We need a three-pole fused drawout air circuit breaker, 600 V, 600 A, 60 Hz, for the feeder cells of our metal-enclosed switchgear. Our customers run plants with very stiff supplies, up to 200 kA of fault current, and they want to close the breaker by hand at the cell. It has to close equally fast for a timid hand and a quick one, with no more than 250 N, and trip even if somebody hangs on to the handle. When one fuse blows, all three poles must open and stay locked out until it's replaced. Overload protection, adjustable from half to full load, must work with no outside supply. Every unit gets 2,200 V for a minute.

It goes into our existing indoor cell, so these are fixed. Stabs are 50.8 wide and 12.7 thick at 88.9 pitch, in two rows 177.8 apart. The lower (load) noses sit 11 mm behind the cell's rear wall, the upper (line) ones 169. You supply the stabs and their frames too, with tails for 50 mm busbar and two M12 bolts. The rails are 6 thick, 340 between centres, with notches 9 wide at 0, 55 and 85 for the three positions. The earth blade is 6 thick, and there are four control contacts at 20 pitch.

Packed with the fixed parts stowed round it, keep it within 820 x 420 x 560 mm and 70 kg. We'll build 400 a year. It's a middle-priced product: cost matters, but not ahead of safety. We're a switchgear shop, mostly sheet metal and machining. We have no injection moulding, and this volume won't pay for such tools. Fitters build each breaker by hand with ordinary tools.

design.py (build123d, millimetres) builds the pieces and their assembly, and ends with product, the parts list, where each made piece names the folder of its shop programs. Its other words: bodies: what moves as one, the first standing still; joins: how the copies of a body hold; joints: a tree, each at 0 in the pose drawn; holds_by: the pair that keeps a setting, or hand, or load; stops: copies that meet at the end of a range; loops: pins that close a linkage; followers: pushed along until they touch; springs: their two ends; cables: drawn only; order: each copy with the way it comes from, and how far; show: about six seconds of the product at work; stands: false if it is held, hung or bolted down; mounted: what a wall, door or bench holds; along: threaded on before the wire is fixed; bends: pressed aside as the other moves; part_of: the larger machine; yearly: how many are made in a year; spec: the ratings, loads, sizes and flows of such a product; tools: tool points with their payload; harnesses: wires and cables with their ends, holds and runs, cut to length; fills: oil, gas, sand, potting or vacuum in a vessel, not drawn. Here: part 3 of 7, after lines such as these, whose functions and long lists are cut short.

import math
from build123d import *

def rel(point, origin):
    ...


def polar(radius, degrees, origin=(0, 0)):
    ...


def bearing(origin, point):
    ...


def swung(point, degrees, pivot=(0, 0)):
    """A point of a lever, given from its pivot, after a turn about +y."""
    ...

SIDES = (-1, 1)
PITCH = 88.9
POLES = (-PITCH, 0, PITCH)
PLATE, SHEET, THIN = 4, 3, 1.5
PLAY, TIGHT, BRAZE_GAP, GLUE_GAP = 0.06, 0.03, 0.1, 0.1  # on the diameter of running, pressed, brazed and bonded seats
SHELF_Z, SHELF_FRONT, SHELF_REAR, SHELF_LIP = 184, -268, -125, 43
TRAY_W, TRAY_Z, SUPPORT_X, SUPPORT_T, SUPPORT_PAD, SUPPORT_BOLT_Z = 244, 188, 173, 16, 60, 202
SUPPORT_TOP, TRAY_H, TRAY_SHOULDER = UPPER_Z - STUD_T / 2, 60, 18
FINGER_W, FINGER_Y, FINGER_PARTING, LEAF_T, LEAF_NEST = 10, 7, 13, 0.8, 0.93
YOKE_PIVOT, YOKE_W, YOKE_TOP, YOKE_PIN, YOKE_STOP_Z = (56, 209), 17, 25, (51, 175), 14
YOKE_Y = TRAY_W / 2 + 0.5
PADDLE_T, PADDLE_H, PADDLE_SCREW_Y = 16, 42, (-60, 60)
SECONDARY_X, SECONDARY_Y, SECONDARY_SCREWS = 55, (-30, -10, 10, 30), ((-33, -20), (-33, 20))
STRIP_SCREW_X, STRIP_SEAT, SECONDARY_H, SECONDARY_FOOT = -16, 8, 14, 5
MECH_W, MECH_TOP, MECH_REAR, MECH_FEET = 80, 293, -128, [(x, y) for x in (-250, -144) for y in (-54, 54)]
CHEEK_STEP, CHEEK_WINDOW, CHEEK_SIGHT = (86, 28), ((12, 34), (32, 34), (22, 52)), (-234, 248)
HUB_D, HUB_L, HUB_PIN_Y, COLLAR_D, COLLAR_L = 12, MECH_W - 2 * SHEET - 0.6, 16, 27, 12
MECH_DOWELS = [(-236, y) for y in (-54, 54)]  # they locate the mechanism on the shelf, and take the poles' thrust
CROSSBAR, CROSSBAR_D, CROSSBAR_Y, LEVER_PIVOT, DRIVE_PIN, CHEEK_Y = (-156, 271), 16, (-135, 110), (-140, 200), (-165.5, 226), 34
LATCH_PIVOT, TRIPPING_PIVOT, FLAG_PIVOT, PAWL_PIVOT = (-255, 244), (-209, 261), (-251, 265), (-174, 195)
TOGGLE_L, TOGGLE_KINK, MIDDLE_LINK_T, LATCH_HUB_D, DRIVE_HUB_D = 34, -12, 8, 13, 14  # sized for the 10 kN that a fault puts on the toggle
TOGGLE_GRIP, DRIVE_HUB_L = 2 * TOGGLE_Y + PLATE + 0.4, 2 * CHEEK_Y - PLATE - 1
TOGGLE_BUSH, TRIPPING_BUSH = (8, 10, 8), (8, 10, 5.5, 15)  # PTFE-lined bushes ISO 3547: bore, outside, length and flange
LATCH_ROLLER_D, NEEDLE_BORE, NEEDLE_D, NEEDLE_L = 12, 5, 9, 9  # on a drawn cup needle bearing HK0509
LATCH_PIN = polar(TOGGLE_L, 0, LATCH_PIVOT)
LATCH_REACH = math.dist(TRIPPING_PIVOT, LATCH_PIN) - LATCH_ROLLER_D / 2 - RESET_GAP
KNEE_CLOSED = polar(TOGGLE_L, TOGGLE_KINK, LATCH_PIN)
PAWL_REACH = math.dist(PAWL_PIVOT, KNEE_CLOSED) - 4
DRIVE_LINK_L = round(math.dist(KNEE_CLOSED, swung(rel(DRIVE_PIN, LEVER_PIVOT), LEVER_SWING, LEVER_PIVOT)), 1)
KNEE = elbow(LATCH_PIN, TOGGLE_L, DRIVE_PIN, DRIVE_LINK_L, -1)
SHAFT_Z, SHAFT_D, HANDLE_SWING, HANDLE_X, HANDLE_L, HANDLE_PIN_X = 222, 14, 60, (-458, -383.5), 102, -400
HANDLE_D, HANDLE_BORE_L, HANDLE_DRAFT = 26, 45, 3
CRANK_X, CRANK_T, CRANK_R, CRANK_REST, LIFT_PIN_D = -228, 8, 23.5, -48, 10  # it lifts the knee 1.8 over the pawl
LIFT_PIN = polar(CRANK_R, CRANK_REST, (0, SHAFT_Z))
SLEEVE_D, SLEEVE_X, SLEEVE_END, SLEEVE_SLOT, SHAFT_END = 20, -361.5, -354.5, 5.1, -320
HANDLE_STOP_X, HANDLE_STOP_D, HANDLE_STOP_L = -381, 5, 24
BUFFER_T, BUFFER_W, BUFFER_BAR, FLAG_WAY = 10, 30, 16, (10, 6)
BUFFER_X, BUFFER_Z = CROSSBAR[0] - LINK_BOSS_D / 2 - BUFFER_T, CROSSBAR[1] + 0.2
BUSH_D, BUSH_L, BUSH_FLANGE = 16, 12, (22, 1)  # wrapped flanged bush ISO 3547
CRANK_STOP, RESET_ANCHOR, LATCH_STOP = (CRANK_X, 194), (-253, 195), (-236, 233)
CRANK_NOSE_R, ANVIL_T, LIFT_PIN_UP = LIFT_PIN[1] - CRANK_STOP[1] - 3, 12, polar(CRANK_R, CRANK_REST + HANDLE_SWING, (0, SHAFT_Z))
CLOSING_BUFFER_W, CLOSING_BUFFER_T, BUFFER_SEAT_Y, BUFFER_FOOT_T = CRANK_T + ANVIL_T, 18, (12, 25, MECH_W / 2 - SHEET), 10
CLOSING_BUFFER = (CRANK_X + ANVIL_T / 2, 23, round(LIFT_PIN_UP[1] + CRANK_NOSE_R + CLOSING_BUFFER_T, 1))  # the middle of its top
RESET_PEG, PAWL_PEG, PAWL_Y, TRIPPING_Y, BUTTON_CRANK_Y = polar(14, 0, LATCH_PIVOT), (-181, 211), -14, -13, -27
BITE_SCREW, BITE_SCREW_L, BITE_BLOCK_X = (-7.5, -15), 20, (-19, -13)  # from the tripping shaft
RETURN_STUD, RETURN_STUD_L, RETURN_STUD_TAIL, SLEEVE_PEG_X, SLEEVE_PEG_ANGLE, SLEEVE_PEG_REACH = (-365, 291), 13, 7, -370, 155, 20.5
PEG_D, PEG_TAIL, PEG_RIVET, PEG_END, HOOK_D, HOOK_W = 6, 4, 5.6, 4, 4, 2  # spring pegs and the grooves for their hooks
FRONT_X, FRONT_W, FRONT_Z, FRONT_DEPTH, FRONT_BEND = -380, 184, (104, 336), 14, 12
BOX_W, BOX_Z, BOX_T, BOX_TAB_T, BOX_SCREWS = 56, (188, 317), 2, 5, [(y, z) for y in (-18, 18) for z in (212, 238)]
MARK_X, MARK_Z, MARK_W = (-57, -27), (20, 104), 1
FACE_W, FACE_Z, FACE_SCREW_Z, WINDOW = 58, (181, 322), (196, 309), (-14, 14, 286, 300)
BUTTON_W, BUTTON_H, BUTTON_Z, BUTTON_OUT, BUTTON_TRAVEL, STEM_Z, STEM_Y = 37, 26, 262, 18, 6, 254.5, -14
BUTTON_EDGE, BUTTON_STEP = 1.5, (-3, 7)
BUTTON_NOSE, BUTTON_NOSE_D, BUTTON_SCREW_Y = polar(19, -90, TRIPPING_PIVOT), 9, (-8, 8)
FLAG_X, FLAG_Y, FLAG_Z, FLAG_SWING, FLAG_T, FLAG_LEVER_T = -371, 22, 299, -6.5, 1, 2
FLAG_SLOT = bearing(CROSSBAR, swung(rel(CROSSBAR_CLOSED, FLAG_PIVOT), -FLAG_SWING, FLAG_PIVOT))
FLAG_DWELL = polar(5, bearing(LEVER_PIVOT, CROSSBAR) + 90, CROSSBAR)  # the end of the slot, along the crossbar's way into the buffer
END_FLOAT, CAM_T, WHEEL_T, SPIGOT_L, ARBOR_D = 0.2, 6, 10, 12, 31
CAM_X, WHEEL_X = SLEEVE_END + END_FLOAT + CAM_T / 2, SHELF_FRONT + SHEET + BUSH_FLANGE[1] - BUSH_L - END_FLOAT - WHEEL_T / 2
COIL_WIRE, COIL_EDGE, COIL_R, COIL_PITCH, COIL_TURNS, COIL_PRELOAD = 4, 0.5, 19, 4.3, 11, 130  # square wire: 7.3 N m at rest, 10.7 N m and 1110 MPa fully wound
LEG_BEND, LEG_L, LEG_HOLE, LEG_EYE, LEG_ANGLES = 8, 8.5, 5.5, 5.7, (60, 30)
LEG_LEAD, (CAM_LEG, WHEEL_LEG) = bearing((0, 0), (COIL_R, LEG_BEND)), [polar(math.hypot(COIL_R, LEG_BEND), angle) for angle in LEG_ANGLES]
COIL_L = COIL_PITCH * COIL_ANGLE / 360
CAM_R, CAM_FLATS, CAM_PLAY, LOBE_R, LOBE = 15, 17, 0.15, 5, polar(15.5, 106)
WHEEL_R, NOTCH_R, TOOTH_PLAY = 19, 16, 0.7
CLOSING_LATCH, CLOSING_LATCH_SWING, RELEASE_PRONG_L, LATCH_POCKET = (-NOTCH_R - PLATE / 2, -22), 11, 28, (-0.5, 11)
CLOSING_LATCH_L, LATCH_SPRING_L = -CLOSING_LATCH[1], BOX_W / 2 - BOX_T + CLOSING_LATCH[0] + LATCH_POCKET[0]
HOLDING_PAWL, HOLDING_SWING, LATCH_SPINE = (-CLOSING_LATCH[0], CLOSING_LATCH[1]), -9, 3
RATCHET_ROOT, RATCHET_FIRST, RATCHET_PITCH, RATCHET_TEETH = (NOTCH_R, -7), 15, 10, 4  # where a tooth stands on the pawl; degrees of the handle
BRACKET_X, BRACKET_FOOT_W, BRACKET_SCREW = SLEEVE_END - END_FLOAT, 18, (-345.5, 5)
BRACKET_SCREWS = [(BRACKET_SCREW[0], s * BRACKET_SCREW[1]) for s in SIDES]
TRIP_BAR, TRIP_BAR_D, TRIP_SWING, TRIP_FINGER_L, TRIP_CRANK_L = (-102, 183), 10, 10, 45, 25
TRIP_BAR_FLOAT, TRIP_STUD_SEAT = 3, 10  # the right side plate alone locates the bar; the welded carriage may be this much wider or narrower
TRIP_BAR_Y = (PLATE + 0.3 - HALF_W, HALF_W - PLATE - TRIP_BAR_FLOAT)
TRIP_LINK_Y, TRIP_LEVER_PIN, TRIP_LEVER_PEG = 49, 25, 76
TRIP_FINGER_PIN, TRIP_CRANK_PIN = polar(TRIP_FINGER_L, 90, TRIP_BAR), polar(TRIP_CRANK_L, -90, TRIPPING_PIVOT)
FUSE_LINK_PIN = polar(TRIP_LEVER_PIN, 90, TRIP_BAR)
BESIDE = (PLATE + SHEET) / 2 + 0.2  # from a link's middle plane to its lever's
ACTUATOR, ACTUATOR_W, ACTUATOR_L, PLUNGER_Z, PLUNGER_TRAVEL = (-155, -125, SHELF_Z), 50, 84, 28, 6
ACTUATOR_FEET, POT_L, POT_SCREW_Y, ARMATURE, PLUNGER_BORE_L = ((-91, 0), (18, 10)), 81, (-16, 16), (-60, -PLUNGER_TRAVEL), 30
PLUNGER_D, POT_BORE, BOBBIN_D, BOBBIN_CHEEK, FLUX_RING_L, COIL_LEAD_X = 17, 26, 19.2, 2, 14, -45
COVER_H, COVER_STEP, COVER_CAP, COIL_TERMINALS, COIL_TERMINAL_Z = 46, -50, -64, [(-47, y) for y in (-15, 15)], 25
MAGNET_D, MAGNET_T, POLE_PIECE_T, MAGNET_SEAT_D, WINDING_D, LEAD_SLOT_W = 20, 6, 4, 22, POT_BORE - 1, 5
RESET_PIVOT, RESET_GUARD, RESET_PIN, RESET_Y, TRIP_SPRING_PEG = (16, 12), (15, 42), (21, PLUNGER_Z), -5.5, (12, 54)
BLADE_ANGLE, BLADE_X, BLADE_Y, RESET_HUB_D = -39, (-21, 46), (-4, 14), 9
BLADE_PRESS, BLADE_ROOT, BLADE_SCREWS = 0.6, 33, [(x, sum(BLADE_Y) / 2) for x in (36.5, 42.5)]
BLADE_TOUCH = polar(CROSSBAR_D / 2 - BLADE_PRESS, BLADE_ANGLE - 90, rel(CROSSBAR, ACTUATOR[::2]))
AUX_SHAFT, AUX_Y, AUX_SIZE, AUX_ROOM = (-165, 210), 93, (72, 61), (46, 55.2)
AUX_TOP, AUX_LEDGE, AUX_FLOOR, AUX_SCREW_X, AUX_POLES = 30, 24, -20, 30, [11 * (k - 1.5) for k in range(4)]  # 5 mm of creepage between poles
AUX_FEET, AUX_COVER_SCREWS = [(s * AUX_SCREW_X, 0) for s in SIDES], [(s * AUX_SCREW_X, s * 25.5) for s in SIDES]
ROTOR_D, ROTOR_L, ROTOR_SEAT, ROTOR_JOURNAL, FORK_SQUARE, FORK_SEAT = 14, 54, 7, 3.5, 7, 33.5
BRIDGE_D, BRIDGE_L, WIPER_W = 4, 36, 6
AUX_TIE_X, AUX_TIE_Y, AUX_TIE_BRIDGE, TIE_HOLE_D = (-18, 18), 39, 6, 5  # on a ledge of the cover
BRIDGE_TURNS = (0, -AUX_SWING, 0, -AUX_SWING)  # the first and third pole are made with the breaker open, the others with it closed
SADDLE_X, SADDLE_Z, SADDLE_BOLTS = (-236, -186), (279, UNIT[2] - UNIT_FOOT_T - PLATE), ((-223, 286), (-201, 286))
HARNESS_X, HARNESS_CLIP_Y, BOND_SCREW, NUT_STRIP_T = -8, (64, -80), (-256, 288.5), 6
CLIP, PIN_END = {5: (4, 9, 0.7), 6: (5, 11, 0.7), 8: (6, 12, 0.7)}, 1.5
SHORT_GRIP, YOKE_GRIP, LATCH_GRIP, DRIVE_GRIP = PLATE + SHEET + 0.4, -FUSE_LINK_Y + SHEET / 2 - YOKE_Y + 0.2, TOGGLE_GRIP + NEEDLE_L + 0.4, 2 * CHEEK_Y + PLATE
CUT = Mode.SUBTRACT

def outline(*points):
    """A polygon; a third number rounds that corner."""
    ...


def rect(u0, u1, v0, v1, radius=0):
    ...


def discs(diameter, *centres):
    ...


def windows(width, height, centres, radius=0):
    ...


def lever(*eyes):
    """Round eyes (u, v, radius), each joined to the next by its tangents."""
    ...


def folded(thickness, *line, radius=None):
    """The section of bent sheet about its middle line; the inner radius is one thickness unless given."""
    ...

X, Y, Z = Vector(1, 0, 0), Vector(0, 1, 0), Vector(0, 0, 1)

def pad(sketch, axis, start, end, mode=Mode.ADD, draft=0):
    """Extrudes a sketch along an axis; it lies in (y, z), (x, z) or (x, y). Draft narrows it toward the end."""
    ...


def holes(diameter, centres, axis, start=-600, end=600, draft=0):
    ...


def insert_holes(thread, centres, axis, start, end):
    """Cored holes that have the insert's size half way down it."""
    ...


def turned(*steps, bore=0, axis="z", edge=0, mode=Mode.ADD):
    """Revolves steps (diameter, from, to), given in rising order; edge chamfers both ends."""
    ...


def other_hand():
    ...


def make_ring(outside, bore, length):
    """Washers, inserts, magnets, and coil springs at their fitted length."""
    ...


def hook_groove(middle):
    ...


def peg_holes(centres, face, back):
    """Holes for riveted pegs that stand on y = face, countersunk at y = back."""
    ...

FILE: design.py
def make_fuse_support():
    half, high = PITCH + SUPPORT_PAD / 2, SUPPORT_TOP - TRAY_Z
    with BuildPart() as part:
        pad(rect(-half, half, 0, high), "x", 0, SUPPORT_T)
        pad(windows(PITCH - SUPPORT_PAD, 46, [(s * PITCH / 2, high) for s in SIDES], 3.5), "x", 0, SUPPORT_T, CUT)  # the router rounds the notches' corners
        holes(9, [(y, SUPPORT_BOLT_Z - TRAY_Z) for y in POLES[::2]], "x")
        holes(8, [(SUPPORT_T / 2, y) for y in POLES], "z", high - 25, high)
    return part.part


def make_fuse_yoke():
    leg, top, pin = YOKE_Y + SHEET / 2, YOKE_TOP - SHEET / 2, rel(YOKE_PIN, YOKE_PIVOT)
    with BuildPart() as part:
        pad(folded(SHEET, (-leg, 0), (-leg, top), (leg, top), (leg, -10)), "x", -YOKE_W / 2, YOKE_W / 2)
        pad(outline((-YOKE_W / 2, 0), (YOKE_W / 2, 0), (pin[0] + 7.5, pin[1] - 8, 5), (pin[0] - 8.5, pin[1] - 8, 5)), "y", -YOKE_Y - SHEET, -YOKE_Y)
        holes(7, [(0, 0)], "y")
        holes(6, [pin], "y")
        holes(5.5, [(0, y) for y in PADDLE_SCREW_Y], "z")
    return part.part


def make_fuse_paddle():
    with BuildPart() as part:
        pad(windows(PADDLE_T, 2 * PITCH + 50, [(0, 0)]), "z", 0, PADDLE_H)
        holes(5, [(0, y) for y in PADDLE_SCREW_Y], "z", 0, 16)
    return part.part


def make_fuse_link():
    length = math.dist(FUSE_LINK_PIN, YOKE_PIN)
    with BuildPart() as part:
        pad(rect(-7, length + 21, -7.5, 7.5, 2), "y", -SHEET / 2, SHEET / 2)
        holes(6, [(0, 0), (length, 0)], "y")
    return part.part


def make_yoke_spacer():
    return make_ring(10, 6.2, YOKE_GRIP - 2 * SHEET - 0.4)


def make_secondary_block():
    with BuildPart() as part:
        pad(rect(-25, 30, -42, 42, 3), "z", 0, -SECONDARY_H, draft=1)
        pad(rect(-41, -20, -33, 33, 7), "z", 0, -SECONDARY_FOOT, draft=1)
        pad(windows(56, 13, [(-1, y) for y in SECONDARY_Y], 1.5), "z", -SECONDARY_H, -STRIP_SEAT, CUT, draft=1)
        holes(3.5, SECONDARY_SCREWS, "z", -SECONDARY_FOOT, 0, draft=1)
        insert_holes(3, [(STRIP_SCREW_X, y) for y in SECONDARY_Y], "z", -STRIP_SEAT, -2)
    return part.part


def make_secondary_strip():
    with BuildPart() as part:  # wipes the cell's strip in the test and connected positions
        pad(folded(LEAF_T, (-5, -LEAF_T / 2), (8, -LEAF_T / 2), (22, -12), (34, -12), (40, -5), radius=5), "y", -5, 5)
        holes(3.4, [(0, 0)], "z")
    return part.part


# ---------------------------------------------------------------- Mechanism
def cheek_foot(hand):
    side = hand * (MECH_W - SHEET) / 2
    pad(folded(SHEET, (side, 20), (side, SHEET / 2), (hand * 62, SHEET / 2)), "x", 2 * SHEET + 2, MECH_REAR - SHELF_FRONT)


def cheek_openings():
    origin = (SHELF_FRONT, SHELF_Z)
    rear, top = rel((MECH_REAR, MECH_TOP), origin)
    pad(outline((CHEEK_STEP[0], top), (*CHEEK_STEP, 6), (rear, CHEEK_STEP[1]), (rear, top)), "y", -MECH_W, MECH_W, CUT)
    pad(outline(*[(*corner, 1.5) for corner in CHEEK_WINDOW]), "y", -MECH_W, MECH_W, CUT)
    holes(8, [rel(p, origin) for p in (LATCH_PIVOT, FLAG_PIVOT, PAWL_PIVOT, LEVER_PIVOT)], "y")
    holes(TRIPPING_BUSH[1], [rel(TRIPPING_PIVOT, origin)], "y")
    holes(6, [rel(p, origin) for p in (CRANK_STOP, RESET_ANCHOR, LATCH_STOP)], "y")
    holes(6.6, [rel(p, origin) for p in SADDLE_BOLTS], "y")
    holes(6.6, [(x - SHELF_FRONT, y) for x, y in MECH_FEET], "z")
    holes(5, [(x - SHELF_FRONT, y) for x, y in MECH_DOWELS], "z")
    holes(3, [rel(CHEEK_SIGHT, origin)], "y")


def make_mechanism_frame():
    """The front wall and the right cheek. Its origin is on the shelf, under the middle of the wall."""
    side, (rear, top) = (MECH_W - SHEET) / 2, rel((MECH_REAR, MECH_TOP), (SHELF_FRONT, SHELF_Z))
    with BuildPart() as part:
        pad(folded(SHEET, (rear, -side), (SHEET / 2, -side), (SHEET / 2, MECH_W / 2 - SHEET)), "z", 2 * SHEET + 1, top)
        pad(rect(-30, 30, 2, 10), "x", 0, SHEET)
        cheek_foot(-1)
        cheek_openings()
        holes(BUSH_D, [(0, SHAFT_Z - SHELF_Z)], "x")
        holes(5, [rel(p, (0, SHELF_Z)) for p in BOX_SCREWS], "x")
        pad(rect(-25, 25, STEM_Z + 3 - SHELF_Z, top), "x", 0, SHEET, CUT)
        pad(windows(8.4, 6, [(STEM_Y, STEM_Z + 1.4 - SHELF_Z)]), "x", 0, SHEET, CUT)
    return part.part


def make_mechanism_cheek():
    """The left cheek, welded to the frame's front wall."""
    rear, top = rel((MECH_REAR, MECH_TOP), (SHELF_FRONT, SHELF_Z))
    with BuildPart() as part:
        pad(rect(0, rear, 2 * SHEET + 1, top), "y", MECH_W / 2 - SHEET, MECH_W / 2)
        cheek_foot(1)
        cheek_openings()
        holes(3, [rel(BOND_SCREW, (SHELF_FRONT, SHELF_Z))], "y")  # for the bonding wire
    return part.part


def make_wall_doubler():
    """Welded behind the frame's wall, it stiffens the box's seat and doubles the threads of its screws."""
    right, left, low, gap = 2 * SHEET - MECH_W / 2, MECH_W / 2 - SHEET, SHELF_Z + 2 * SHEET + 1 - SHAFT_Z, BUSH_FLANGE[0] / 2 + 1
    with BuildPart() as part:
        pad(rect(right, left, low, 26, 1), "x", 0, SHEET)
        pad(lever((0, 0, gap), (0, 30, gap)), "x", 0, SHEET, CUT)
        holes(5, [rel(p, (0, SHAFT_Z)) for p in BOX_SCREWS], "x")
    return part.part


def make_buffer_plate():
    """A square bar welded between the cheeks; the flag lever passes through its slot."""
    half, (wide, deep) = MECH_W / 2 - SHEET, FLAG_WAY
    with BuildPart() as part:
        pad(rect(-BUFFER_BAR, 0, -BUFFER_BAR / 2, BUFFER_BAR / 2), "y", -half, half)
        pad(windows(wide, 2 * deep, [(FLAG_Y, BUFFER_BAR / 2)]), "x", -BUFFER_BAR, 0, CUT)
    return part.part


def make_buffer():
    """The middle pole's link strikes it as the breaker opens, and squeezes it about 3."""
    with BuildPart() as part:
        pad(windows(BUFFER_W, BUFFER_BAR, [(0, 0)], 1), "x", 0, BUFFER_T)
    return part.part


def make_buffer_seat():
    """Welded to the left cheek and the buffer plate. It backs the whole of the closing buffer, and bears the left end of the tripping shaft, on which its origin lies."""
    (middle, low), (rear, top) = rel(CLOSING_BUFFER[::2], TRIPPING_PIVOT), rel((BUFFER_X - BUFFER_BAR, BUFFER_Z + BUFFER_BAR / 2 - 2), TRIPPING_PIVOT)
    front, (foot, wall, cheek), room = middle - CLOSING_BUFFER_W / 2 - 2, BUFFER_SEAT_Y, TRIPPING_BUSH[3] + 1
    with BuildPart() as part:
        pad(rect(front, -2, low, low + BUFFER_FOOT_T), "y", foot, wall)
        holes(room, [(0, 0)], "y")
        pad(outline((front, low), (-1, low), (rear, low + 3), (rear, top), (front + 8, top), (front, low + BUFFER_FOOT_T)), "y", wall, cheek)
        holes(TRIPPING_BUSH[1], [(0, 0)], "y")
    return part.part


def make_closing_buffer():
    """The crank strikes it squarely, latched or not. The 9.5 J of a trip-free stroke squeeze it about 5.5, with 4 kN; steel would meet at 7.5."""
    with BuildPart() as part:
        pad(windows(CLOSING_BUFFER_W, CLOSING_BUFFER_W, [(0, 0)], 1), "z", -CLOSING_BUFFER_T, 0)
    return part.part


def make_bite_block():
    """Welded on the left cheek. The trip crank rests on its screw, which sets how far the tripping lever stands over the roller."""
    with BuildPart() as part:
        pad(rect(MECH_W / 2 + BESIDE - TRIP_LINK_Y, 6, -6, 6), "x", *BITE_BLOCK_X)
        holes(4, [(0, 0)], "x")
    return part.part

def box_half(right):
    low, high, side = BOX_T / 2, BOX_Z[1] - BOX_Z[0] - BOX_T / 2, (BOX_W - BOX_T) / 2
    with BuildPart() as part:
        pad(folded(BOX_T, (0, low), (side, low), (side, high), (0, high)), "x", FRONT_X + THIN - SHELF_FRONT, 0)
        # Lines that show the test and disconnected positions at the cell door
        pad(windows(MARK_W, MARK_Z[1] - MARK_Z[0], [(x, sum(MARK_Z) / 2) for x in MARK_X]), "y", BOX_W / 2 - 0.3, BOX_W, CUT)
        holes(RETURN_STUD_TAIL, [rel(RETURN_STUD, (SHELF_FRONT, BOX_Z[0]))], "y")
        holes(7, [(x - SHELF_FRONT, 0) for x in (SLEEVE_X, WHEEL_X)], "z", 0, BOX_T)  # ways of the two cross pins
        holes(4.5, [rel(BRACKET_SCREW, (SHELF_FRONT, 0))], "z", 0, BOX_T)
        if right:
            other_hand()
    return part.part


def make_left_box_half():
    return box_half(False)


def make_right_box_half():
    return box_half(True)


def make_box_tab():
    wall = BOX_Z[1] - BOX_T - FACE_SCREW_Z[1]
    with BuildPart() as part:
        pad(outline((-14, wall), (14, wall), (0, -6.4, 4.8)), "x", 0, BOX_TAB_T)
        holes(5, [(0, 0)], "x")
    return part.part


def make_box_back():
    half = BOX_W / 2 - BOX_T
    with BuildPart() as part:
        pad(rect(-half, half, BOX_Z[0] + BOX_T - SHAFT_Z, 26, BOX_T + 0.5), "x", -SHEET, 0)
        holes(BUSH_D + 0.5, [(0, 0)], "x")
        holes(8, [CLOSING_LATCH, HOLDING_PAWL], "x")
        holes(5.5, [rel(p, (0, SHAFT_Z)) for p in BOX_SCREWS], "x")
    return part.part


def pin_sweep(d, start, end, reach):
    """The room that a radial pin sweeps from one angle to another."""
    rim = [polar(reach, start, polar(d / 2, start - 90)), polar(reach + 0.5, start + (end - start) / 3), polar(reach + 0.5, end - (end - start) / 3), polar(reach, end, polar(d / 2, end + 90))]
    return outline(polar(d / 2, start - 90), *rim, polar(d / 2, end + 90))


def front_openings(thickness):
    pad(rect(*WINDOW[:2], WINDOW[2] - SHAFT_Z, WINDOW[3] - SHAFT_Z, 2), "x", 0, thickness, CUT)
    pad(windows(BUTTON_W + 0.6, BUTTON_H + 0.6, [(0, BUTTON_Z - SHAFT_Z)], 2.3), "x", 0, thickness, CUT)
    holes(5.5, [(0, z - SHAFT_Z) for z in FACE_SCREW_Z], "x")
    for way in (-90, 90):
        pad(pin_sweep(HANDLE_STOP_D, way, way + HANDLE_SWING, HANDLE_STOP_L / 2 + 0.3), "x", 0, thickness, CUT)  # the handle's stops


def make_front_plate():
    """Its origin is on the front face at the handle shaft."""
    side, low, high = (FRONT_W - THIN) / 2, FRONT_Z[0] - SHAFT_Z + THIN / 2, FRONT_Z[1] - SHAFT_Z - THIN / 2
    with BuildPart() as part:
        pad(folded(THIN, (FRONT_DEPTH, -side), (THIN / 2, -side), (THIN / 2, side), (FRONT_DEPTH, side), radius=FRONT_BEND), "z", low + 2.5, high - 2.5)
        pad(folded(THIN, (FRONT_DEPTH, low), (THIN / 2, low), (THIN / 2, high), (FRONT_DEPTH, high)), "y", FRONT_BEND + 1 - side, side - FRONT_BEND - 1)
        front_openings(THIN)
        holes(SHAFT_D + 2, [(0, 0)], "x")
    return part.part


def make_face_plate():
    with BuildPart() as part:
        pad(rect(-FACE_W / 2, FACE_W / 2, FACE_Z[0] - SHAFT_Z, FACE_Z[1] - SHAFT_Z, 3), "x", 0, SHEET)
        front_openings(SHEET)
        holes(SHAFT_D + 0.2, [(0, 0)], "x")
    return part.part


def grip_section(deep, wide, lean):
    front, slope = 1.5, wide / 2 * lean
    side = [(front + slope, wide / 2, 3), (front + deep - slope, wide / 2, 3)]
    return outline((front, 0), *side, (front + deep, 0), *[(x, -y, radius) for x, y, radius in side[::-1]])


def make_handle():
    """Sand cast, parted on y = 0."""
    length, hub, lean = HANDLE_X[1] - HANDLE_X[0], HANDLE_D / 2, math.tan(math.radians(HANDLE_DRAFT))
    with BuildPart() as part:
        loft([grip_section(18, 24, lean), Pos(0, 0, -HANDLE_L - 1) * grip_section(12, 23, lean)])
        pad(outline((0, -HANDLE_L), (hub, hub * lean - HANDLE_L), (hub, 1), (-hub, 1), (-hub, hub * lean - HANDLE_L)), "x", 0, length, Mode.INTERSECT)
        revolve(outline((0, 0), (hub * lean, hub, 1), (length, hub), (length, 0)), Axis.X)
        holes(SHAFT_D, [(0, 0)], "x", length - HANDLE_BORE_L, length)
        holes(5, [(HANDLE_PIN_X - HANDLE_X[0], 0)], "y")
    return part.part


def pin_slots(turn):
    """Two slots at x = 0, in which an upright cross pin can turn so far about x."""
    for way in (-90, 90):
        pad(outline((0, 0), polar(SLEEVE_D, way), polar(SLEEVE_D, way + turn)), "x", -SLEEVE_SLOT / 2, SLEEVE_SLOT / 2, CUT)
    with Locations(Rot(0, 0, 0), Rot(turn, 0, 0)):
        Cylinder(SLEEVE_SLOT / 2, 2 * SLEEVE_D, mode=CUT)


def make_handle_sleeve():
    """Its slots drive the spring arbor one way only, so that the handle springs back from a closed breaker."""
    neck, end = FRONT_X + THIN + END_FLOAT - SLEEVE_X, SLEEVE_END - SLEEVE_X
    with BuildPart() as part:
        turned((SHAFT_D - PLAY, HANDLE_X[1] - 43 - SLEEVE_X, neck), (SLEEVE_D - PLAY, neck, end), axis="x", edge=0.6)
        holes(SHAFT_D, [(0, 0)], "x", end - SPIGOT_L, end)
        pin_slots(HANDLE_SWING)
        holes(5, [(HANDLE_PIN_X - SLEEVE_X, 0)], "y")
        holes(HANDLE_STOP_D, [(HANDLE_STOP_X - SLEEVE_X, 0)], "z")
        with Locations(Pos(SLEEVE_PEG_X - SLEEVE_X, 0, 0) * Rot(SLEEVE_PEG_ANGLE - 90, 0, 0)):
            Cylinder(PEG_D / 2, 2 * SLEEVE_D, mode=CUT)
    return part.part


def make_handle_shaft():
    """Its origin is at the lift crank."""
    collar = SHELF_FRONT + SHEET + BUSH_FLANGE[1] + END_FLOAT - CRANK_X
    with BuildPart() as part:
        turned((SHAFT_D - PLAY, SHAFT_END - CRANK_X, collar), (18, collar, collar + 4), (SHAFT_D - PLAY, collar + 4, CRANK_T / 2), axis="x", edge=0.6)
        holes(5, [(WHEEL_X - CRANK_X, 0)], "z")
    return part.part


def make_spring_arbor():
    """Turns on the handle shaft and winds the closing spring; at rest the ends of its slots hold the spring's preload. Its origin is at the latch wheel."""
    cam, rear = CAM_X - CAM_T / 2 - WHEEL_X, -WHEEL_T / 2 - END_FLOAT
    with BuildPart() as part:
        turned((SHAFT_D - PLAY, cam - SPIGOT_L + END_FLOAT, cam), (SLEEVE_D - CAM_PLAY, cam, cam + CAM_T), (ARBOR_D, cam + CAM_T, rear),
               (SLEEVE_D - PLAY, rear, WHEEL_T / 2), axis="x", edge=0.5)
        pad(windows(SLEEVE_D, SLEEVE_D, [(0, s * (SLEEVE_D + CAM_FLATS - CAM_PLAY) / 2) for s in SIDES]), "x", cam, cam + CAM_T, CUT)  # the flats that drive the release cam
        holes(SHAFT_D, [(0, 0)], "x", SHAFT_END - WHEEL_X - 2, WHEEL_T / 2)
        pin_slots(-HANDLE_SWING)
        holes(5, [(SLEEVE_X - WHEEL_X, 0)], "z")
    return part.part


def spring_flange(radius, thickness, seat, leg):
    """A disc on the spring arbor, with an eye for one leg of the closing spring."""
    pad(lever((0, 0, radius), (*leg, LEG_EYE)), "x", -thickness / 2, thickness / 2)
    pad(seat, "x", -thickness, thickness, CUT)
    holes(LEG_HOLE, [leg], "x")


def make_release_cam():
    """Its teeth click over the holding pawl, so that the spring cannot throw the handle back. In the last degrees its lobe pushes the closing latch off the wheel."""
    before = swung(RATCHET_ROOT, -RATCHET_PITCH)
    tip = (before[0] + (before[1] - RATCHET_ROOT[1]) * math.tan(math.radians(RATCHET_PITCH)), RATCHET_ROOT[1])
    teeth = [swung(corner, RATCHET_FIRST + k * RATCHET_PITCH) for k in range(RATCHET_TEETH + 1) for corner in (before, tip)]
    with BuildPart() as part:
        for shape in (outline((0, 0), (CAM_R - 1, -2), *teeth[:-1], (-2, 1 - CAM_R)), discs(2 * LOBE_R, LOBE)):
            pad(shape, "x", -CAM_T / 2, CAM_T / 2)
        with BuildSketch(mode=Mode.PRIVATE) as seat:
            Circle(SLEEVE_D / 2)
            Rectangle(SLEEVE_D + 1, CAM_FLATS, mode=Mode.INTERSECT)
        spring_flange(CAM_R, CAM_T, seat.sketch, CAM_LEG)
        fillet([edge for edge in part.edges().filter_by(Axis.X) if edge.center().Z > 0 and abs(edge.distance_to((0, *LOBE)) - LOBE_R) < 0.01], 1)
    return part.part


def make_latch_wheel(stock=0, pinned=True):
    """Pinned to the handle shaft; its ground tooth stands on the closing latch while the spring is wound.

    The holding pawl drops into its other notch; once the wheel has turned, its rim lifts the pawl, and the arbor can come back with it.
    stock is what the grinding wheel takes off.
    """
    with BuildPart() as part:
        spring_flange(WHEEL_R, WHEEL_T, discs(SLEEVE_D), WHEEL_LEG)
        pad(rect(NOTCH_R, 2 * WHEEL_R, -WHEEL_R, 2, 1), "x", -WHEEL_T, WHEEL_T, CUT)
        pad(rect(-2 * WHEEL_R, -NOTCH_R, -WHEEL_R, TOOTH_PLAY - stock), "x", -WHEEL_T, WHEEL_T, CUT)
        holes(1.6, [(-NOTCH_R, TOOTH_PLAY)], "x")
        if pinned:
            holes(5, [(0, 0)], "z")
    return part.part


def make_closing_spring():
    """Left-handed, so that the handle winds it tighter; its legs lie along the axis."""
    with BuildPart() as part:
        with BuildLine(mode=Mode.PRIVATE):
            coil = Helix(COIL_PITCH, COIL_L, COIL_R, lefthand=True)
            runs = [(coil, X)]
            for end, out in ((0, -1), (1, 1)):
                heading, along = (coil % end) * out, Z * out
                bend = TangentArc(coil @ end, coil @ end + (heading + along) * LEG_BEND / heading.cross(Z).length, tangent=heading)
                leg = Line(bend @ 1, Vector((bend @ 1).X, (bend @ 1).Y, (coil @ end).Z) + along * (LEG_BEND + LEG_L))
                runs += [(run, heading.cross(Z)) for run in (bend, leg)]
        for run, outward in runs:
            with BuildSketch(Plane(run @ 0, outward, run % 0)):
                RectangleRounded(COIL_WIRE, COIL_WIRE, COIL_EDGE)
            sweep(path=run, is_frenet=True)
    return part.part


def latch_plate(at_cam, at_wheel, side):
    """Two prongs of these lengths, on a spine that is welded along a latch shaft; the spring's pocket is on that side."""
    root, near, far, half = 4 - PLAY / 2, CAM_X + CAM_T / 2 - WHEEL_X, CAM_X - CAM_T / 2 - WHEEL_X, WHEEL_T / 2
    pad(outline((far, root), (half, root), (half, at_wheel), (-half, at_wheel), (-half, root + LATCH_SPINE, 2), (near, root + LATCH_SPINE, 2), (near, at_cam), (far, at_cam)),
        "y", -PLATE / 2, PLATE / 2)
    holes(4.3, [(0, LATCH_POCKET[1])], "y", side * PLATE, -side * LATCH_POCKET[0])


def make_closing_latch(stock=0):
    """One prong, ground on top, props the latch wheel's tooth; the release cam pushes the other. stock is what the grinding wheel takes off."""
    with BuildPart() as part:
        latch_plate(RELEASE_PRONG_L, CLOSING_LATCH_L + stock, -1)
    return part.part


def make_holding_pawl():
    """One prong props the release cam's teeth; the other feels the latch wheel."""
    with BuildPart() as part:
        latch_plate(RATCHET_ROOT[1] - HOLDING_PAWL[1], CLOSING_LATCH_L, 1)
    return part.part


def make_latch_shaft():
    """Carries the closing latch or the holding pawl. Its origin is at the latch wheel."""
    with BuildPart() as part:
        turned((8 - PLAY, BRACKET_X - PLATE - 1 - WHEEL_X, SHELF_FRONT - END_FLOAT - WHEEL_X), axis="x", edge=0.4)
    return part.part


def make_operator_bracket():
    """Bears the handle sleeve and both latch shafts, and stands on the box's floor between its walls. Its origin is on its rear face, at the handle shaft."""
    floor, wall, foot = BOX_Z[0] + BOX_T - SHAFT_Z, BOX_W / 2 - BOX_T - 0.4, BRACKET_FOOT_W / 2
    knee = floor + 2 * PLATE + 1
    side = [(foot + 2, knee), (foot + 2, floor), (wall, floor, 3), (wall, -14, 5)]
    with BuildPart() as part:
        pad(folded(PLATE, (-PLATE / 2, knee), (-PLATE / 2, floor + PLATE / 2), (BRACKET_SCREW[0] + 5 - BRACKET_X, floor + PLATE / 2)), "y", -foot, foot)
        pad(outline(*side, (0, 28, 14.5), *[(-y, *rest) for y, *rest in side[::-1]]), "x", -PLATE, 0)
        holes(SLEEVE_D, [(0, 0)], "x")
        holes(8, [CLOSING_LATCH, HOLDING_PAWL], "x")
        holes(4, [(x - BRACKET_X, y) for x, y in BRACKET_SCREWS], "z")
    return part.part


def crank_head():
    """Round the lift pin; its flat lies level under the closing buffer at the end of the stroke."""
    half = CLOSING_BUFFER_W / 2
    apex = CRANK_NOSE_R - half * math.tan(2 * math.atan(CRANK_NOSE_R / half))
    return outline(*[(*swung((s * half, CRANK_NOSE_R), HANDLE_SWING), 1) for s in SIDES], (*swung((0, apex), HANDLE_SWING), CRANK_NOSE_R))


def make_lift_crank():
    """With the breaker open, its nose rests on the stop pin."""
    nose = polar(CRANK_R, CRANK_REST)
    with BuildPart() as part:
        for shape in (lever((*nose, CRANK_NOSE_R - 0.5), (0, 0, 11)), Pos(*nose) * crank_head()):
            pad(shape, "x", -CRANK_T / 2, CRANK_T / 2)
        holes(SHAFT_D, [(0, 0)], "x")
        holes(LIFT_PIN_D, [nose], "x")
    return part.part


def make_crank_anvil():
    """Welded behind the crank: it widens the face that strikes the buffer, and shortens the lift pin's overhang."""
    with BuildPart() as part:
        pad(crank_head(), "x", 0, ANVIL_T)
        holes(LIFT_PIN_D, [(0, 0)], "x")
    return part.part


def make_lift_pin():
    with BuildPart() as part:
        turned((LIFT_PIN_D - PLAY, -CRANK_T / 2, 47), axis="x", edge=0.5)
    return part.part


def make_lift_link():
    """A block with crossed bores: it slides on the lift pin and on the knee pin."""
    rise = KNEE[1] - LIFT_PIN[1]
    with BuildPart() as part:
        pad(outline((-8, -7.5, 2), (8, -7.5, 2), (8, rise + 7.5, 7), (-8, rise + 7.5, 7)), "y", -7, 7)
        holes(LIFT_PIN_D, [(0, 0)], "x")
        holes(LIFT_PIN_D, [(0, rise)], "y")
    return part.part


def make_return_stud():
    """Its collar bears inside the box, and its head is riveted over outside."""
    with BuildPart() as part:
        turned((PEG_D, -RETURN_STUD_L, -BOX_T - 1.5), (10, -BOX_T - 1.5, -BOX_T), (RETURN_STUD_TAIL, -BOX_T, 0), (11, 0, 1.5), edge=0.4)
        hook_groove(-BOX_W / 2 - RETURN_HOOK[0])
    return part.part


def make_sleeve_peg():
    """Its origin is on the handle's axis; its knurled foot is pressed into the sleeve."""
    with BuildPart() as part:
        turned((PEG_D + TIGHT, 0, SLEEVE_PEG_REACH + PEG_END), edge=0.4)
        hook_groove(SLEEVE_PEG_REACH)
    return part.part


def make_lever_hub():
    with BuildPart() as part:
        turned((HUB_D - PLAY, -HUB_L / 2, HUB_L / 2), bore=8, axis="y", edge=0.3)
    return part.part


def make_latch_hub():
    with BuildPart() as part:
        turned((LATCH_HUB_D - PLAY, -HUB_L / 2, HUB_L / 2), bore=8, axis="y", edge=0.3)
    return part.part


def make_tripping_hub():
    right, left = BUSH_FLANGE[1] - HUB_L / 2, BUFFER_SEAT_Y[1] - BUSH_FLANGE[1] - 0.5
    with BuildPart() as part:
        turned((HUB_D - PLAY, right, left), bore=8, axis="y", edge=0.3)
        holes(3, [(0, HUB_PIN_Y)], "z")
    return part.part


def make_drive_hub():
    """Both drive links are welded on it; its two bushes, far apart, keep the knee square against the lift link and the pawl."""
    with BuildPart() as part:
        turned((DRIVE_HUB_D - PLAY, -DRIVE_HUB_L / 2, DRIVE_HUB_L / 2), bore=TOGGLE_BUSH[1], axis="y", edge=0.3)
    return part.part


def toggle_link(length, hub, rim):
    pad(lever((0, 0, 8), (length, 0, 8)), "y", -PLATE / 2, PLATE / 2)
    pad(discs(hub + 2 * rim), "y", -PLATE / 2, PLATE / 2)
    holes(hub, [(0, 0)], "y")
    holes(8, [(length, 0)], "y")


def make_latch_link():
    with BuildPart() as part:  # first toggle lever
        toggle_link(TOGGLE_L, LATCH_HUB_D, 3)
        peg_holes([rel(RESET_PEG, LATCH_PIVOT)], PLATE / 2, -PLATE / 2)
    return part.part


def make_middle_link():
    eyes = [(0, 0), (TOGGLE_L, 0)]
    with BuildPart() as part:  # second toggle lever
        pad(discs(16, *eyes), "y", -MIDDLE_LINK_T / 2, MIDDLE_LINK_T / 2)
        pad(rect(0, TOGGLE_L, -8, 1), "y", -MIDDLE_LINK_T / 2, MIDDLE_LINK_T / 2)  # its low back passes under the tripping hub
        holes(TOGGLE_BUSH[1], eyes, "y")
    return part.part


def make_drive_link():
    with BuildPart() as part:  # third toggle lever
        toggle_link(DRIVE_LINK_L, DRIVE_HUB_D, 3.5)
    return part.part


def make_latch_roller():
    return make_ring(LATCH_ROLLER_D, NEEDLE_D, NEEDLE_L)


def make_knee_pin():
    """The lift link rides on its thick end; the pawl props its thin end."""
    groove, _, thick = CLIP[8]
    half = TOGGLE_GRIP / 2
    with BuildPart() as part:
        turned((8 - PLAY, -18, -half - thick - 0.05), (groove, -half - thick - 0.05, -half), (8 - PLAY, -half, half), (LIFT_PIN_D - PLAY, half, 31), axis="y", edge=0.4)
    return part.part


def make_pawl(stock=0):
    """Its top is ground square to the line from the pivot to the knee pin, and has a lead-in; stock is what the wheel takes off."""
    way, shelf = bearing(PAWL_PIVOT, KNEE_CLOSED), SHELF_Z - PAWL_PIVOT[1]
    top = [swung((PAWL_REACH + rise, along), -way) for rise, along in ((-0.3, 3), (stock, 1.5), (stock, -5))]
    with BuildPart() as part:  # its toe stands on the shelf
        pad(outline(*top, (12, -9, 7), (-12, -9), (-15, shelf), (-23, shelf), (-23, -3), (-14, 8, 6)), "y", -PLATE / 2, PLATE / 2)
        pad(discs(HUB_D + 8), "y", -PLATE / 2, PLATE / 2)
        holes(HUB_D, [(0, 0)], "y")
        peg_holes([rel(PAWL_PEG, PAWL_PIVOT)], -PLATE / 2, PLATE / 2)
    return part.part


def make_tripping_lever(stock=0):
    """Its nose, a ground arc about the pivot, holds the latch roller down; stock is what the wheel takes off."""
    way = bearing(TRIPPING_PIVOT, LATCH_PIN)
    with BuildPart() as part:
        pad(discs(2 * (LATCH_REACH + stock)), "y", -PLATE / 2, PLATE / 2)
        pad(outline((0, 0), polar(30, way - 6), polar(30, way + 25), polar(8, way + 90)), "y", -PLATE, PLATE, Mode.INTERSECT)
        pad(discs(17), "y", -PLATE / 2, PLATE / 2)
        holes(HUB_D, [(0, 0)], "y")
    return part.part


def trip_arm(length, bore):
    pad(lever((0, 0, 8.5), (0, length, 5.5)), "y", -PLATE / 2, PLATE / 2)
    holes(bore, [(0, 0)], "y")


def make_button_crank():
    with BuildPart() as part:
        pad(lever((0, 0, 8.5), (0, -12, 3), (*rel(BUTTON_NOSE, TRIPPING_PIVOT), 2.9)), "y", -PLATE / 2, PLATE / 2)
        pad(discs(BUTTON_NOSE_D, rel(BUTTON_NOSE, TRIPPING_PIVOT)), "y", -PLATE / 2, PLATE / 2)
        holes(HUB_D, [(0, 0)], "y")
    return part.part


def make_trip_crank():
    with BuildPart() as part:
        pad(rect(BITE_SCREW[0], 0, BITE_SCREW[1] - 3, 0, 1), "y", -PLATE / 2, PLATE / 2)
        trip_arm(-TRIP_CRANK_L, 8)
        holes(6, [(0, -TRIP_CRANK_L)], "y")
    return part.part


def make_tripping_shaft():
    with BuildPart() as part:
        turned((8 - PLAY, -MECH_W / 2 - 2, TRIP_LINK_Y - BESIDE + PLATE / 2), axis="y", edge=0.5)
        holes(3, [(0, HUB_PIN_Y)], "z")
    return part.part


def make_breaker_lever():
    bar, drive = rel(CROSSBAR, LEVER_PIVOT), rel(DRIVE_PIN, LEVER_PIVOT)
    with BuildPart() as part:
        pad(lever((0, 0, 12), (*bar, 12.5)), "y", -PLATE / 2, PLATE / 2)
        pad(outline((0, -12), (-14, -12, 12), (drive[0] - 12, drive[1], 20), (bar[0] - 12, bar[1] + 2), bar), "y", -PLATE / 2, PLATE / 2)
        holes(HUB_D, [(0, 0)], "y")
        holes(8, [drive], "y")
        holes(CROSSBAR_D, [bar], "y")
    return part.part


def make_crossbar():
    with BuildPart() as part:
        turned((CROSSBAR_D - PLAY, *CROSSBAR_Y), axis="y", edge=1)
    return part.part


def make_crossbar_collar():
    with BuildPart() as part:
        turned((COLLAR_D, 0, COLLAR_L), bore=CROSSBAR_D, axis="y", edge=0.4)
        holes(5, [(0, COLLAR_L / 2)], "z", 0, CROSSBAR_D)
    return part.part


def make_flag_lever():
    """The crossbar runs in its slanted slot, so that the flag shows where the contacts are. The slot ends in a dwell: the flag stands still while the buffer gives."""
    bar, (face, middle) = rel(CROSSBAR, FLAG_PIVOT), rel((FLAG_X, FLAG_Z), FLAG_PIVOT)
    dwell, end = rel(FLAG_DWELL, FLAG_PIVOT), polar(60, FLAG_SLOT, bar)
    with BuildPart() as part:
        pad(folded(FLAG_LEVER_T, (face + 12, 0), (face + 1, 0), (face + 1, -FLAG_Y - 10)), "z", middle - 12, middle + 1.5)
        pad(lever((face + 12, middle - 5, 6), (-22, 12, 6), (0, 0, 9), (28, 17, 6), (70, 17, 6), (*dwell, 13), (*bar, 13), (*polar(30, FLAG_SLOT, bar), 13)), "y", -FLAG_LEVER_T / 2, FLAG_LEVER_T / 2)
        pad(lever(*[(*point, CROSSBAR_D / 2 + 0.1) for point in (dwell, bar, end)]), "y", -FLAG_LEVER_T, FLAG_LEVER_T, CUT)
        holes(HUB_D, [(0, 0)], "y")
    return part.part


def make_flag():
    """The window shows its lower field with the breaker open, and its upper field, which leans back from the box's tab, with it closed."""
    with BuildPart() as part:
        pad(folded(FLAG_T, (-FLAG_T / 2, -15), (-FLAG_T / 2, 2.5), (3.5, 14.5)), "y", -15, 15)
    return part.part


def make_trip_button():
    with BuildPart() as part:
        pad(windows(BUTTON_W, BUTTON_H, [(0, 0)], 2), "x", -BUTTON_OUT - THIN, 0)
        fillet(part.edges().group_by(Axis.X)[0], BUTTON_EDGE)
        pad(rect(BUTTON_STEP[0], 0, BUTTON_STEP[1], BUTTON_H), "y", -BUTTON_W, BUTTON_W, CUT)  # room for the flag
        holes(4, [(y, 1) for y in BUTTON_SCREW_Y], "x", -12, 0)
    return part.part


def make_button_stem():
    """Its tab carries the button, its shoulder meets the mechanism frame, and the button crank stands in its eye."""
    origin = (FRONT_X + THIN, STEM_Z)
    shoulder, (eye, drop) = SHELF_FRONT - BUTTON_TRAVEL - origin[0], rel(BUTTON_NOSE, origin)
    near, far = STEM_Y + 4, STEM_Y - 4
    with BuildPart() as part:
        pad(folded(SHEET, (SHEET / 2, 14), (SHEET / 2, 0), (eye - 33, 0), (eye - 12, drop), (eye + 8, drop)), "y", BUTTON_CRANK_Y - 6, 13)
        pad(outline((0, 13), (14, 13), (22, 5), (60, 5), (80, near + 5), (shoulder, near + 5), (shoulder, near), (eye - 48, near), (eye - 39, BUTTON_CRANK_Y + 5.5),
                    (eye + 8, BUTTON_CRANK_Y + 5.5), (eye + 8, BUTTON_CRANK_Y - 5.5), (eye - 43, BUTTON_CRANK_Y - 5.5), (eye - 54, far), (shoulder, far), (shoulder, far - 4),
                    (75, far - 4), (50, -5), (22, -5), (14, -13), (0, -13)), "z", -20, 20, Mode.INTERSECT)
        pad(windows(BUTTON_NOSE_D + 0.2, PLATE + 0.6, [(eye, BUTTON_CRANK_Y)]), "z", -20, 20, CUT)
        holes(4.5, [(y, BUTTON_Z + 1 - STEM_Z) for y in BUTTON_SCREW_Y], "x", 0, SHEET)
    return part.part


# ---------------------------------------------------------------- Trip bar, actuator and auxiliary switch
def make_trip_bar():
    with BuildPart() as part:
        turned((TRIP_BAR_D - PLAY, *TRIP_BAR_Y), axis="y", edge=0.3)
        for s, end in zip(SIDES, TRIP_BAR_Y):
            holes(5, [(0, 0)], "y", end, end - s * (TRIP_STUD_SEAT + 2))
    return part.part


def make_trip_finger():
    with BuildPart() as part:
        trip_arm(TRIP_FINGER_L, TRIP_BAR_D)
        holes(6, [(0, TRIP_FINGER_L)], "y")
    return part.part


def make_trip_lever():
    with BuildPart() as part:
        pad(outline((-8.5, -8.5, 6), (9.5, -8.5, 6), (4, 82, 2), (-4.5, 82, 2)), "y", -PLATE / 2, PLATE / 2)
        holes(TRIP_BAR_D, [(0, 0)], "y")
        holes(6, [(0, TRIP_LEVER_PIN)], "y")
        peg_holes([(0, TRIP_LEVER_PEG)], -PLATE / 2, PLATE / 2)
    return part.part


def make_trip_link():
    length = math.dist(TRIP_CRANK_PIN, TRIP_FINGER_PIN)
    with BuildPart() as part:
        pad(lever((0, 0, 6), (length, 0, 6)), "y", -SHEET / 2, SHEET / 2)
        holes(6, [(0, 0), (length, 0)], "y")
    return part.part


def make_actuator_base():
    with BuildPart() as part:
        pad(outline((28, -25), (28, 25), (-80, 25), (-98, 8, 3), (-98, -8, 3), (-80, -25)), "z", 0, PLATE)
        holes(4, ACTUATOR_FEET, "z")
    return part.part


def make_actuator_frame():
    side = (ACTUATOR_W - SHEET) / 2
    with BuildPart() as part:
        pad(folded(SHEET, (28, -side), (SHEET / 2, -side), (SHEET / 2, side), (28, side)), "z", PLATE, 59)
        pad(outline((29, 46), (29, 60), (13, 60)), "y", -ACTUATOR_W, ACTUATOR_W, CUT)
        holes(6, [RESET_PIVOT, RESET_GUARD], "y")
        holes(5, [RESET_PIN], "y", 0, ACTUATOR_W)  # way in for the plunger's pin
        peg_holes([TRIP_SPRING_PEG], SHEET - ACTUATOR_W / 2, -ACTUATOR_W / 2)
        holes(6, [(0, PLUNGER_Z)], "x")
        holes(3.4, [(y, PLUNGER_Z) for y in POT_SCREW_Y], "x")
    return part.part


def make_actuator_cover():
    with BuildPart() as part:
        pad(windows(ACTUATOR_W, COVER_H, [(0, 0)], 4), "x", 0, COVER_STEP, draft=0.5)
        pad(windows(ACTUATOR_W - 3, COVER_H - 1, [(0, 0)], 4), "x", COVER_STEP, COVER_CAP)
        pad(windows(ACTUATOR_W - 1, COVER_H - 0.5, [(0, 0)], 4), "x", COVER_CAP, -ACTUATOR_L, draft=0.5)
        fillet(part.edges().group_by(Axis.X)[0], 2)
        pad(windows(ACTUATOR_W - 7, COVER_H - 5, [(0, 0)], 2), "x", 0, -POT_L, CUT, draft=0.5)
        pad(discs(9, *COIL_TERMINALS), "z", COIL_TERMINAL_Z - 7, COIL_TERMINAL_Z)
        holes(4, COIL_TERMINALS, "z", 0, COIL_TERMINAL_Z)
        holes(4.5, [(0, 0)], "x")
        holes(5, [(COIL_LEAD_X, 0)], "z", 0, COVER_H)
    return part.part


def make_actuator_pot():
    """Leads the holding magnet's flux back to the plunger. The coil's leads run along its slot as the bobbin goes in, and lie in it as the cover goes on."""
    with BuildPart() as part:
        turned((38, -POT_L, 0), axis="x", edge=0.5)
        holes(POT_BORE, [(0, 0)], "x", ARMATURE[0], 0)
        holes(MAGNET_SEAT_D, [(0, 0)], "x", ARMATURE[0] - POLE_PIECE_T - MAGNET_T, 0)
        holes(3, [(y, 0) for y in POT_SCREW_Y], "x", -8, 0)
        holes(4, [(0, 0)], "x", -POT_L, 8 - POT_L)
        pad(rect(-LEAD_SLOT_W / 2, LEAD_SLOT_W / 2, WINDING_D / 2, POT_BORE), "x", -POT_L, 0, CUT)
    return part.part


def make_pole_piece():
    return make_ring(MAGNET_D, 0, POLE_PIECE_T)


def make_magnet_sleeve():
    """Brass: it keeps the pot from shorting the magnet, and is the gap across which the trip pulse turns the flux aside."""
    return make_ring(MAGNET_SEAT_D - PLAY, MAGNET_D + 0.1, POLE_PIECE_T + MAGNET_T)


def make_flux_ring():
    """Closes the magnet's circuit from the plunger to the pot."""
    return make_ring(POT_BORE - PLAY, PLUNGER_D + 0.3, FLUX_RING_L)


def make_actuator_bobbin():
    """Its bore guides the plunger clear of the flux ring."""
    start, end, cheek = ARMATURE[0], -FLUX_RING_L, POT_BORE - 0.1
    with BuildPart() as part:
        turned((cheek, start, start + BOBBIN_CHEEK), (BOBBIN_D, start + BOBBIN_CHEEK, end - BOBBIN_CHEEK), (cheek, end - BOBBIN_CHEEK, end), bore=PLUNGER_D + 0.1, axis="x")
    return part.part


def make_actuator_coil():
    return make_ring(WINDING_D, BOBBIN_D, -ARMATURE[0] - FLUX_RING_L - 2 * BOBBIN_CHEEK)


def make_plunger():
    """The magnet holds it with three times the force of its spring, until two fifths of the trip pulse flow."""
    with BuildPart() as part:
        turned((PLUNGER_D, *ARMATURE), axis="x", edge=0.2)
        holes(8.5, [(0, 0)], "x", ARMATURE[0], ARMATURE[0] + PLUNGER_BORE_L)
        holes(5, [(0, 0)], "x", ARMATURE[1] - 12, ARMATURE[1])
    return part.part


def make_plunger_rod():
    """Stainless, so that it leads no flux past the armature."""
    with BuildPart() as part:
        turned((5 + TIGHT, ARMATURE[1] - 10, ARMATURE[1]), (6 - PLAY, ARMATURE[1], 44.7), axis="x", edge=0.6)
        holes(3, [(RESET_PIN[0], 0)], "y")
    return part.part

def make_reset_lever():
    """Two of them fork the plunger's rod. The opening crossbar presses their blade, and they push the plunger back on the magnet."""
    pin, touch = rel(RESET_PIN, RESET_PIVOT), rel(BLADE_TOUCH, RESET_PIVOT)
    under = polar(LEAF_T + SHEET, BLADE_ANGLE - 90, touch)
    with BuildPart() as part:
        pad(lever((0, 0, 7.5), (*pin, 5.5)), "y", -SHEET / 2, SHEET / 2)
        pad(outline((0, 16), (10, 14), polar(BLADE_X[1] - 1, BLADE_ANGLE, under), polar(BLADE_ROOT + 1, BLADE_ANGLE, under), (3.5, 29)), "y", -SHEET / 2, SHEET / 2)
        pad(lever((*polar(-1.5, bearing((0, 0), pin), pin), 1.6), (*polar(4, bearing((0, 0), pin), pin), 1.6)), "y", -SHEET, SHEET, CUT)
        holes(RESET_HUB_D, [(0, 0)], "y")
    return part.part


def make_blade_seat():
    with BuildPart() as part:
        pad(rect(BLADE_ROOT, BLADE_X[1], *BLADE_Y, 1), "z", -LEAF_T - SHEET, -LEAF_T)
        holes(3, BLADE_SCREWS, "z")
    return part.part


def make_reset_blade():
    """A spring leaf: it seats the plunger, and gives as the crossbar runs on into the buffer."""
    with BuildPart() as part:
        pad(rect(*BLADE_X, *BLADE_Y, 2), "z", -LEAF_T, 0)
        holes(3.2, BLADE_SCREWS, "z")
    return part.part


def make_reset_hub():
    return make_ring(RESET_HUB_D - PLAY, 6, ACTUATOR_W - 2 * SHEET - 0.6)


def auxiliary_moulding():
    shelf, terminals = SHELF_Z - AUX_SHAFT[1], [(x, y) for x, _ in AUX_FEET for y in AUX_POLES]
    with BuildPart() as part:
        for end in (shelf, AUX_TOP):
            pad(windows(*AUX_SIZE, [(0, 0)], 3), "z", AUX_LEDGE, end, draft=0.5)
        pad(windows(*AUX_ROOM, [(0, 0)], 2), "z", AUX_TOP, AUX_FLOOR, CUT, draft=0.5)
        pad(windows(AUX_SIZE[0] + 4, WIPER_W + 0.6, [(0, y) for y in AUX_POLES]), "z", AUX_TOP, AUX_LEDGE, CUT, draft=1)
        insert_holes(3, terminals, "z", AUX_LEDGE, AUX_LEDGE - 6.5)
        insert_holes(5, AUX_FEET, "z", shelf, shelf + 9)
        holes(2.4, AUX_COVER_SCREWS, "z", AUX_TOP, AUX_TOP - 8)
    return part.part


def make_auxiliary_case():
    with BuildPart() as part:
        add(auxiliary_moulding())
        holes(10, [(0, 0)], "y", -AUX_SIZE[1], 0)
        holes(7, [(0, 0)], "y", 0, AUX_SIZE[1])
    return part.part


def make_auxiliary_cover():
    """The rear terminals' wires are tied on its ledge, which keeps them off the catch spring and the crossbar."""
    with BuildPart() as part:
        pad(rect(-AUX_SIZE[0] / 2, AUX_SIZE[0] / 2, -AUX_SIZE[1] / 2, AUX_TIE_Y + AUX_TIE_BRIDGE / 2, 3), "z", 0, SHEET)
        holes(3.2, AUX_COVER_SCREWS, "z")
        holes(TIE_HOLE_D, [(x, AUX_TIE_Y - (AUX_TIE_BRIDGE + TIE_HOLE_D) / 2) for x in AUX_TIE_X], "z")
    return part.part


def make_auxiliary_rotor():
    end = ROTOR_L / 2
    with BuildPart() as part:
        turned((ROTOR_D, -end, end), axis="y", edge=0.5)
        holes(8, [(0, 0)], "y", -end, ROTOR_SEAT - end)
        holes(5, [(0, 0)], "y", end - ROTOR_SEAT, end)
        with Locations(*[Pos(0, y, 0) * Rot(0, 90 + turn, 0) for y, turn in zip(AUX_POLES, BRIDGE_TURNS)]):
            Cylinder((BRIDGE_D + GLUE_GAP) / 2, BRIDGE_L, mode=CUT)
    return part.part


def make_auxiliary_bridge():
    """Lying level, it joins the two wipers of its pole."""
    with BuildPart() as part:
        turned((BRIDGE_D, -BRIDGE_L / 2, BRIDGE_L / 2), axis="x", edge=0.8)
    return part.part
